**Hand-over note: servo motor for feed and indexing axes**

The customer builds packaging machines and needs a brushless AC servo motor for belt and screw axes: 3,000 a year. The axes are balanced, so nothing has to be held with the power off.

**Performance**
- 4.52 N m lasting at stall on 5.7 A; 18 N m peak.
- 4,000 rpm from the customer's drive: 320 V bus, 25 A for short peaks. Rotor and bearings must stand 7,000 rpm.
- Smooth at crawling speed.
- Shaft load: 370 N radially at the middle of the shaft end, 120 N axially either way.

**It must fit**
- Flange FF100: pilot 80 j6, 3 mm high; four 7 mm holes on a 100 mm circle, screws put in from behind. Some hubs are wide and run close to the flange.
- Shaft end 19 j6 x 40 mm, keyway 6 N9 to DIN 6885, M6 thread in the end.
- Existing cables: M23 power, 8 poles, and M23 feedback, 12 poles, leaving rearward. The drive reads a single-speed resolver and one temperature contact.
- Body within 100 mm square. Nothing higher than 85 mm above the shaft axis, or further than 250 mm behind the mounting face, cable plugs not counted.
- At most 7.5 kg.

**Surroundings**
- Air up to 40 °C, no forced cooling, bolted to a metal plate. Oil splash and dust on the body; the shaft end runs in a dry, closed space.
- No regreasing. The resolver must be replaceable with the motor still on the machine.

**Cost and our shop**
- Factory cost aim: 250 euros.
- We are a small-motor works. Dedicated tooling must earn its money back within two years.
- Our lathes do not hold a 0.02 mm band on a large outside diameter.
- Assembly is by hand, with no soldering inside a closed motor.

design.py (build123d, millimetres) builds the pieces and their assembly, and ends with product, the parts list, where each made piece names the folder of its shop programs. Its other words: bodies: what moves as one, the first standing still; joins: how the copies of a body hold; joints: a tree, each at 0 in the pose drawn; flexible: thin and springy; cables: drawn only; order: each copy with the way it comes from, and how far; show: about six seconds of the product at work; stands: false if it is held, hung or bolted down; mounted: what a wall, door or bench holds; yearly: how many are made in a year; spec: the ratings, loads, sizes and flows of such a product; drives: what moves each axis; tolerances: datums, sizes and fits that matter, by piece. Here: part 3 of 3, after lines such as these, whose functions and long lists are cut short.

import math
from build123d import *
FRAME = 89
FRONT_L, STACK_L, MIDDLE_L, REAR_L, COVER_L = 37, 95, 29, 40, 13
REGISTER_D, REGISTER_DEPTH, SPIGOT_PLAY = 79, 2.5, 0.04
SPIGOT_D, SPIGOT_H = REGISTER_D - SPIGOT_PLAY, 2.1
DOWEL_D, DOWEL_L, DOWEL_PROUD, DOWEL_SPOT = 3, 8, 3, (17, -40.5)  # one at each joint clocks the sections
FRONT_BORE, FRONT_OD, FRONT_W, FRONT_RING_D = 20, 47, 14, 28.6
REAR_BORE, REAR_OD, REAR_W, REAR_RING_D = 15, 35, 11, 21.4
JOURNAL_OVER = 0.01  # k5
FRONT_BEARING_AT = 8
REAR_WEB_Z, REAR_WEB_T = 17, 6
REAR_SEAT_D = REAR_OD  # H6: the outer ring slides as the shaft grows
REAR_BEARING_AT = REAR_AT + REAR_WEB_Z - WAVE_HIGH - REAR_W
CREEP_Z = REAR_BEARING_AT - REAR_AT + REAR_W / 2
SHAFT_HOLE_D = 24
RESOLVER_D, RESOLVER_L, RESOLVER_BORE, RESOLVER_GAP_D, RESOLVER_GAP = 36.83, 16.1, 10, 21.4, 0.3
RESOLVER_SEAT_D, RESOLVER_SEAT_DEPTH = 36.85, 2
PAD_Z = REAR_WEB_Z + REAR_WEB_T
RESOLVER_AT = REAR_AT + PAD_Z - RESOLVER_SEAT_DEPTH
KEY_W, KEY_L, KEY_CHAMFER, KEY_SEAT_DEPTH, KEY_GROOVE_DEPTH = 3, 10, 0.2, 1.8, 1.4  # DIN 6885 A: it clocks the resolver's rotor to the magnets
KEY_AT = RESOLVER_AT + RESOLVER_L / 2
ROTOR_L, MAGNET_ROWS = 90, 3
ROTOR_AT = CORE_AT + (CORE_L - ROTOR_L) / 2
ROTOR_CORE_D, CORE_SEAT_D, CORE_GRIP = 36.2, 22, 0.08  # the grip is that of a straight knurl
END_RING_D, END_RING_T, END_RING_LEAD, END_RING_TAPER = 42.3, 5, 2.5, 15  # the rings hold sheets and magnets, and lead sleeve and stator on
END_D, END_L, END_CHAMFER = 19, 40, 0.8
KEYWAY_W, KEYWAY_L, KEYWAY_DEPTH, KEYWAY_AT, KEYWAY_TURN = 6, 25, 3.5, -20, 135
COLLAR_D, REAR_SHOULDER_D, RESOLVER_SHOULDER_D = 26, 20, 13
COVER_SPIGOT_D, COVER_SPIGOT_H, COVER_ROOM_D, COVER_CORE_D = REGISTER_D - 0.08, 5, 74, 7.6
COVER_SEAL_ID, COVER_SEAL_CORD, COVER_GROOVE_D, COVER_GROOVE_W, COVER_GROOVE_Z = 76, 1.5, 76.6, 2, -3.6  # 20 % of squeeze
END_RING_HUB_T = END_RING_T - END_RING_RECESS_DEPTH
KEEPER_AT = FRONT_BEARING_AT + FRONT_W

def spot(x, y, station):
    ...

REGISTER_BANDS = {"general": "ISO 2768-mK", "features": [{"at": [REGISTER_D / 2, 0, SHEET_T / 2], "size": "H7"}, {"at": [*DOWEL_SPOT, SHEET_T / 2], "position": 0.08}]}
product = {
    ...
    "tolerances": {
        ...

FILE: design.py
        "Register lamination": REGISTER_BANDS, "Front end lamination": REGISTER_BANDS, "Rear end lamination": REGISTER_BANDS,
        "Intermediate housing": {"general": "ISO 2768-mK", "datums": [[FRAME / 2 - 1.5, 0, 0], [SPIGOT_D / 2, 0, -1]],
                                 "features": [{"at": [SPIGOT_D / 2, 0, -1], "size": "h7", "ra": 1.6},
                                              {"at": [REGISTER_D / 2, 0, MIDDLE_L - 1.5], "size": "H7", "position": 0.04, "ra": 1.6},
                                              {"at": [FRAME / 2 - 1.5, 0, MIDDLE_L], "place": 0.05},
                                              {"at": [*DOWEL_SPOT, 2], "size": "H7", "position": 0.08}, {"at": [*DOWEL_SPOT, MIDDLE_L - 2], "position": 0.08}]},
        "Rear housing": {"general": "ISO 2768-mK", "datums": [[FRAME / 2 - 1.5, 0, 0], [SPIGOT_D / 2, 0, -1]],
                         "features": [{"at": [SPIGOT_D / 2, 0, -1], "size": "h7", "ra": 1.6},
                                      *[{"at": [REAR_SEAT_D / 2, 0, CREEP_Z + side * 3], "size": "H6", "position": 0.02, "ra": 0.8} for side in (1, -1)],
                                      {"at": [(REAR_SEAT_D + SHAFT_HOLE_D) / 4, 0, REAR_WEB_Z], "place": 0.05},
                                      {"at": [RESOLVER_SEAT_D / 2, 0, PAD_Z - 1], "size": "H7", "position": 0.04, "ra": 1.6},
                                      {"at": [(RESOLVER_SEAT_D + SHAFT_HOLE_D) / 4, 0, PAD_Z - RESOLVER_SEAT_DEPTH], "place": 0.05},
                                      {"at": [REGISTER_D / 2, 0, REAR_L - 3], "size": "H8", "ra": 1.6},
                                      {"at": [*DOWEL_SPOT, 2], "size": "H7", "position": 0.08}]},
        "Rear cover": {"general": "ISO 2768-mK",
                       "features": [{"at": [COVER_SPIGOT_D / 2, 0, -0.8], "size": "h8"}, {"at": [COVER_GROOVE_D / 2, 0, COVER_GROOVE_Z + COVER_GROOVE_W / 2], "size": "h9"}]},
        "Rotor end ring": {"general": "ISO 2768-mK",
                           "features": [{"at": [CORE_SEAT_D / 2, 0, END_RING_HUB_T / 2], "size": "H7"}, {"at": [END_RING_D / 2, 0, 1], "size": "h9"}]},
        "Shaft": {"general": "ISO 2768-mK", "datums": [[(COLLAR_D + FRONT_BORE) / 4, 0, KEEPER_AT], [(FRONT_BORE + JOURNAL_OVER) / 2, 0, FRONT_BEARING_AT + FRONT_W / 2]],
                  "features": [{"at": [-END_D / 2, 0, KEYWAY_AT], "size": [-0.004, 0.009], "position": 0.04, "ra": 0.8},  # j6
                               {"at": [END_D / 2 - 2, 0, KEYWAY_AT + KEYWAY_L / 2], "size": [-0.03, 0]},  # the keyway is 6 N9 wide
                               *[{"at": [END_D / 2 - 2, side * KEYWAY_W / 2, KEYWAY_AT], "place": 0.025} for side in (1, -1)],
                               {"at": [END_D / 2 - KEYWAY_DEPTH, 0, KEYWAY_AT], "place": 0.05},
                               {"at": [(FRONT_BORE + JOURNAL_OVER) / 2, 0, FRONT_BEARING_AT + FRONT_W / 2], "size": "h5", "ra": 0.4},
                               {"at": [(CORE_SEAT_D + CORE_GRIP) / 2, 0, ROTOR_AT + ROTOR_L / 2], "size": "h7", "position": 0.03},
                               {"at": [(REAR_BORE + JOURNAL_OVER) / 2, 0, REAR_BEARING_AT + REAR_W / 2], "size": "h5", "position": 0.015, "ra": 0.4},
                               {"at": [(REAR_SHOULDER_D + REAR_BORE) / 4, 0, REAR_BEARING_AT], "place": 0.1},
                               {"at": [(0.01 - RESOLVER_BORE) / 2, 0, KEY_AT], "size": "h6", "position": 0.02, "ra": 0.8},
                               {"at": [RESOLVER_BORE / 2 - 1, 0, KEY_AT + KEY_L / 2], "size": [-0.025, 0]},  # it grips its key
                               {"at": [(RESOLVER_SHOULDER_D + RESOLVER_BORE) / 4, 0, RESOLVER_AT], "place": 0.1}]},
    },
    "stands": False, "mounted": ["Front housing-1"],  # it is bolted to its machine by the flange
    "spec": {"grams": 6600, "size": [FRAME, None, None], "volts": 320, "rpm": 7000,
             "mates": [["Front housing-1", "PCD 100"], ["Shaft-1", "M6"]],
             "loads": [{"joint": "shaft", "newton_metres": 18}, {"on": "Shaft-1", "newtons": 370, "way": [0, 0, -1], "at": spot(0, 0, KEYWAY_AT)}]},
}
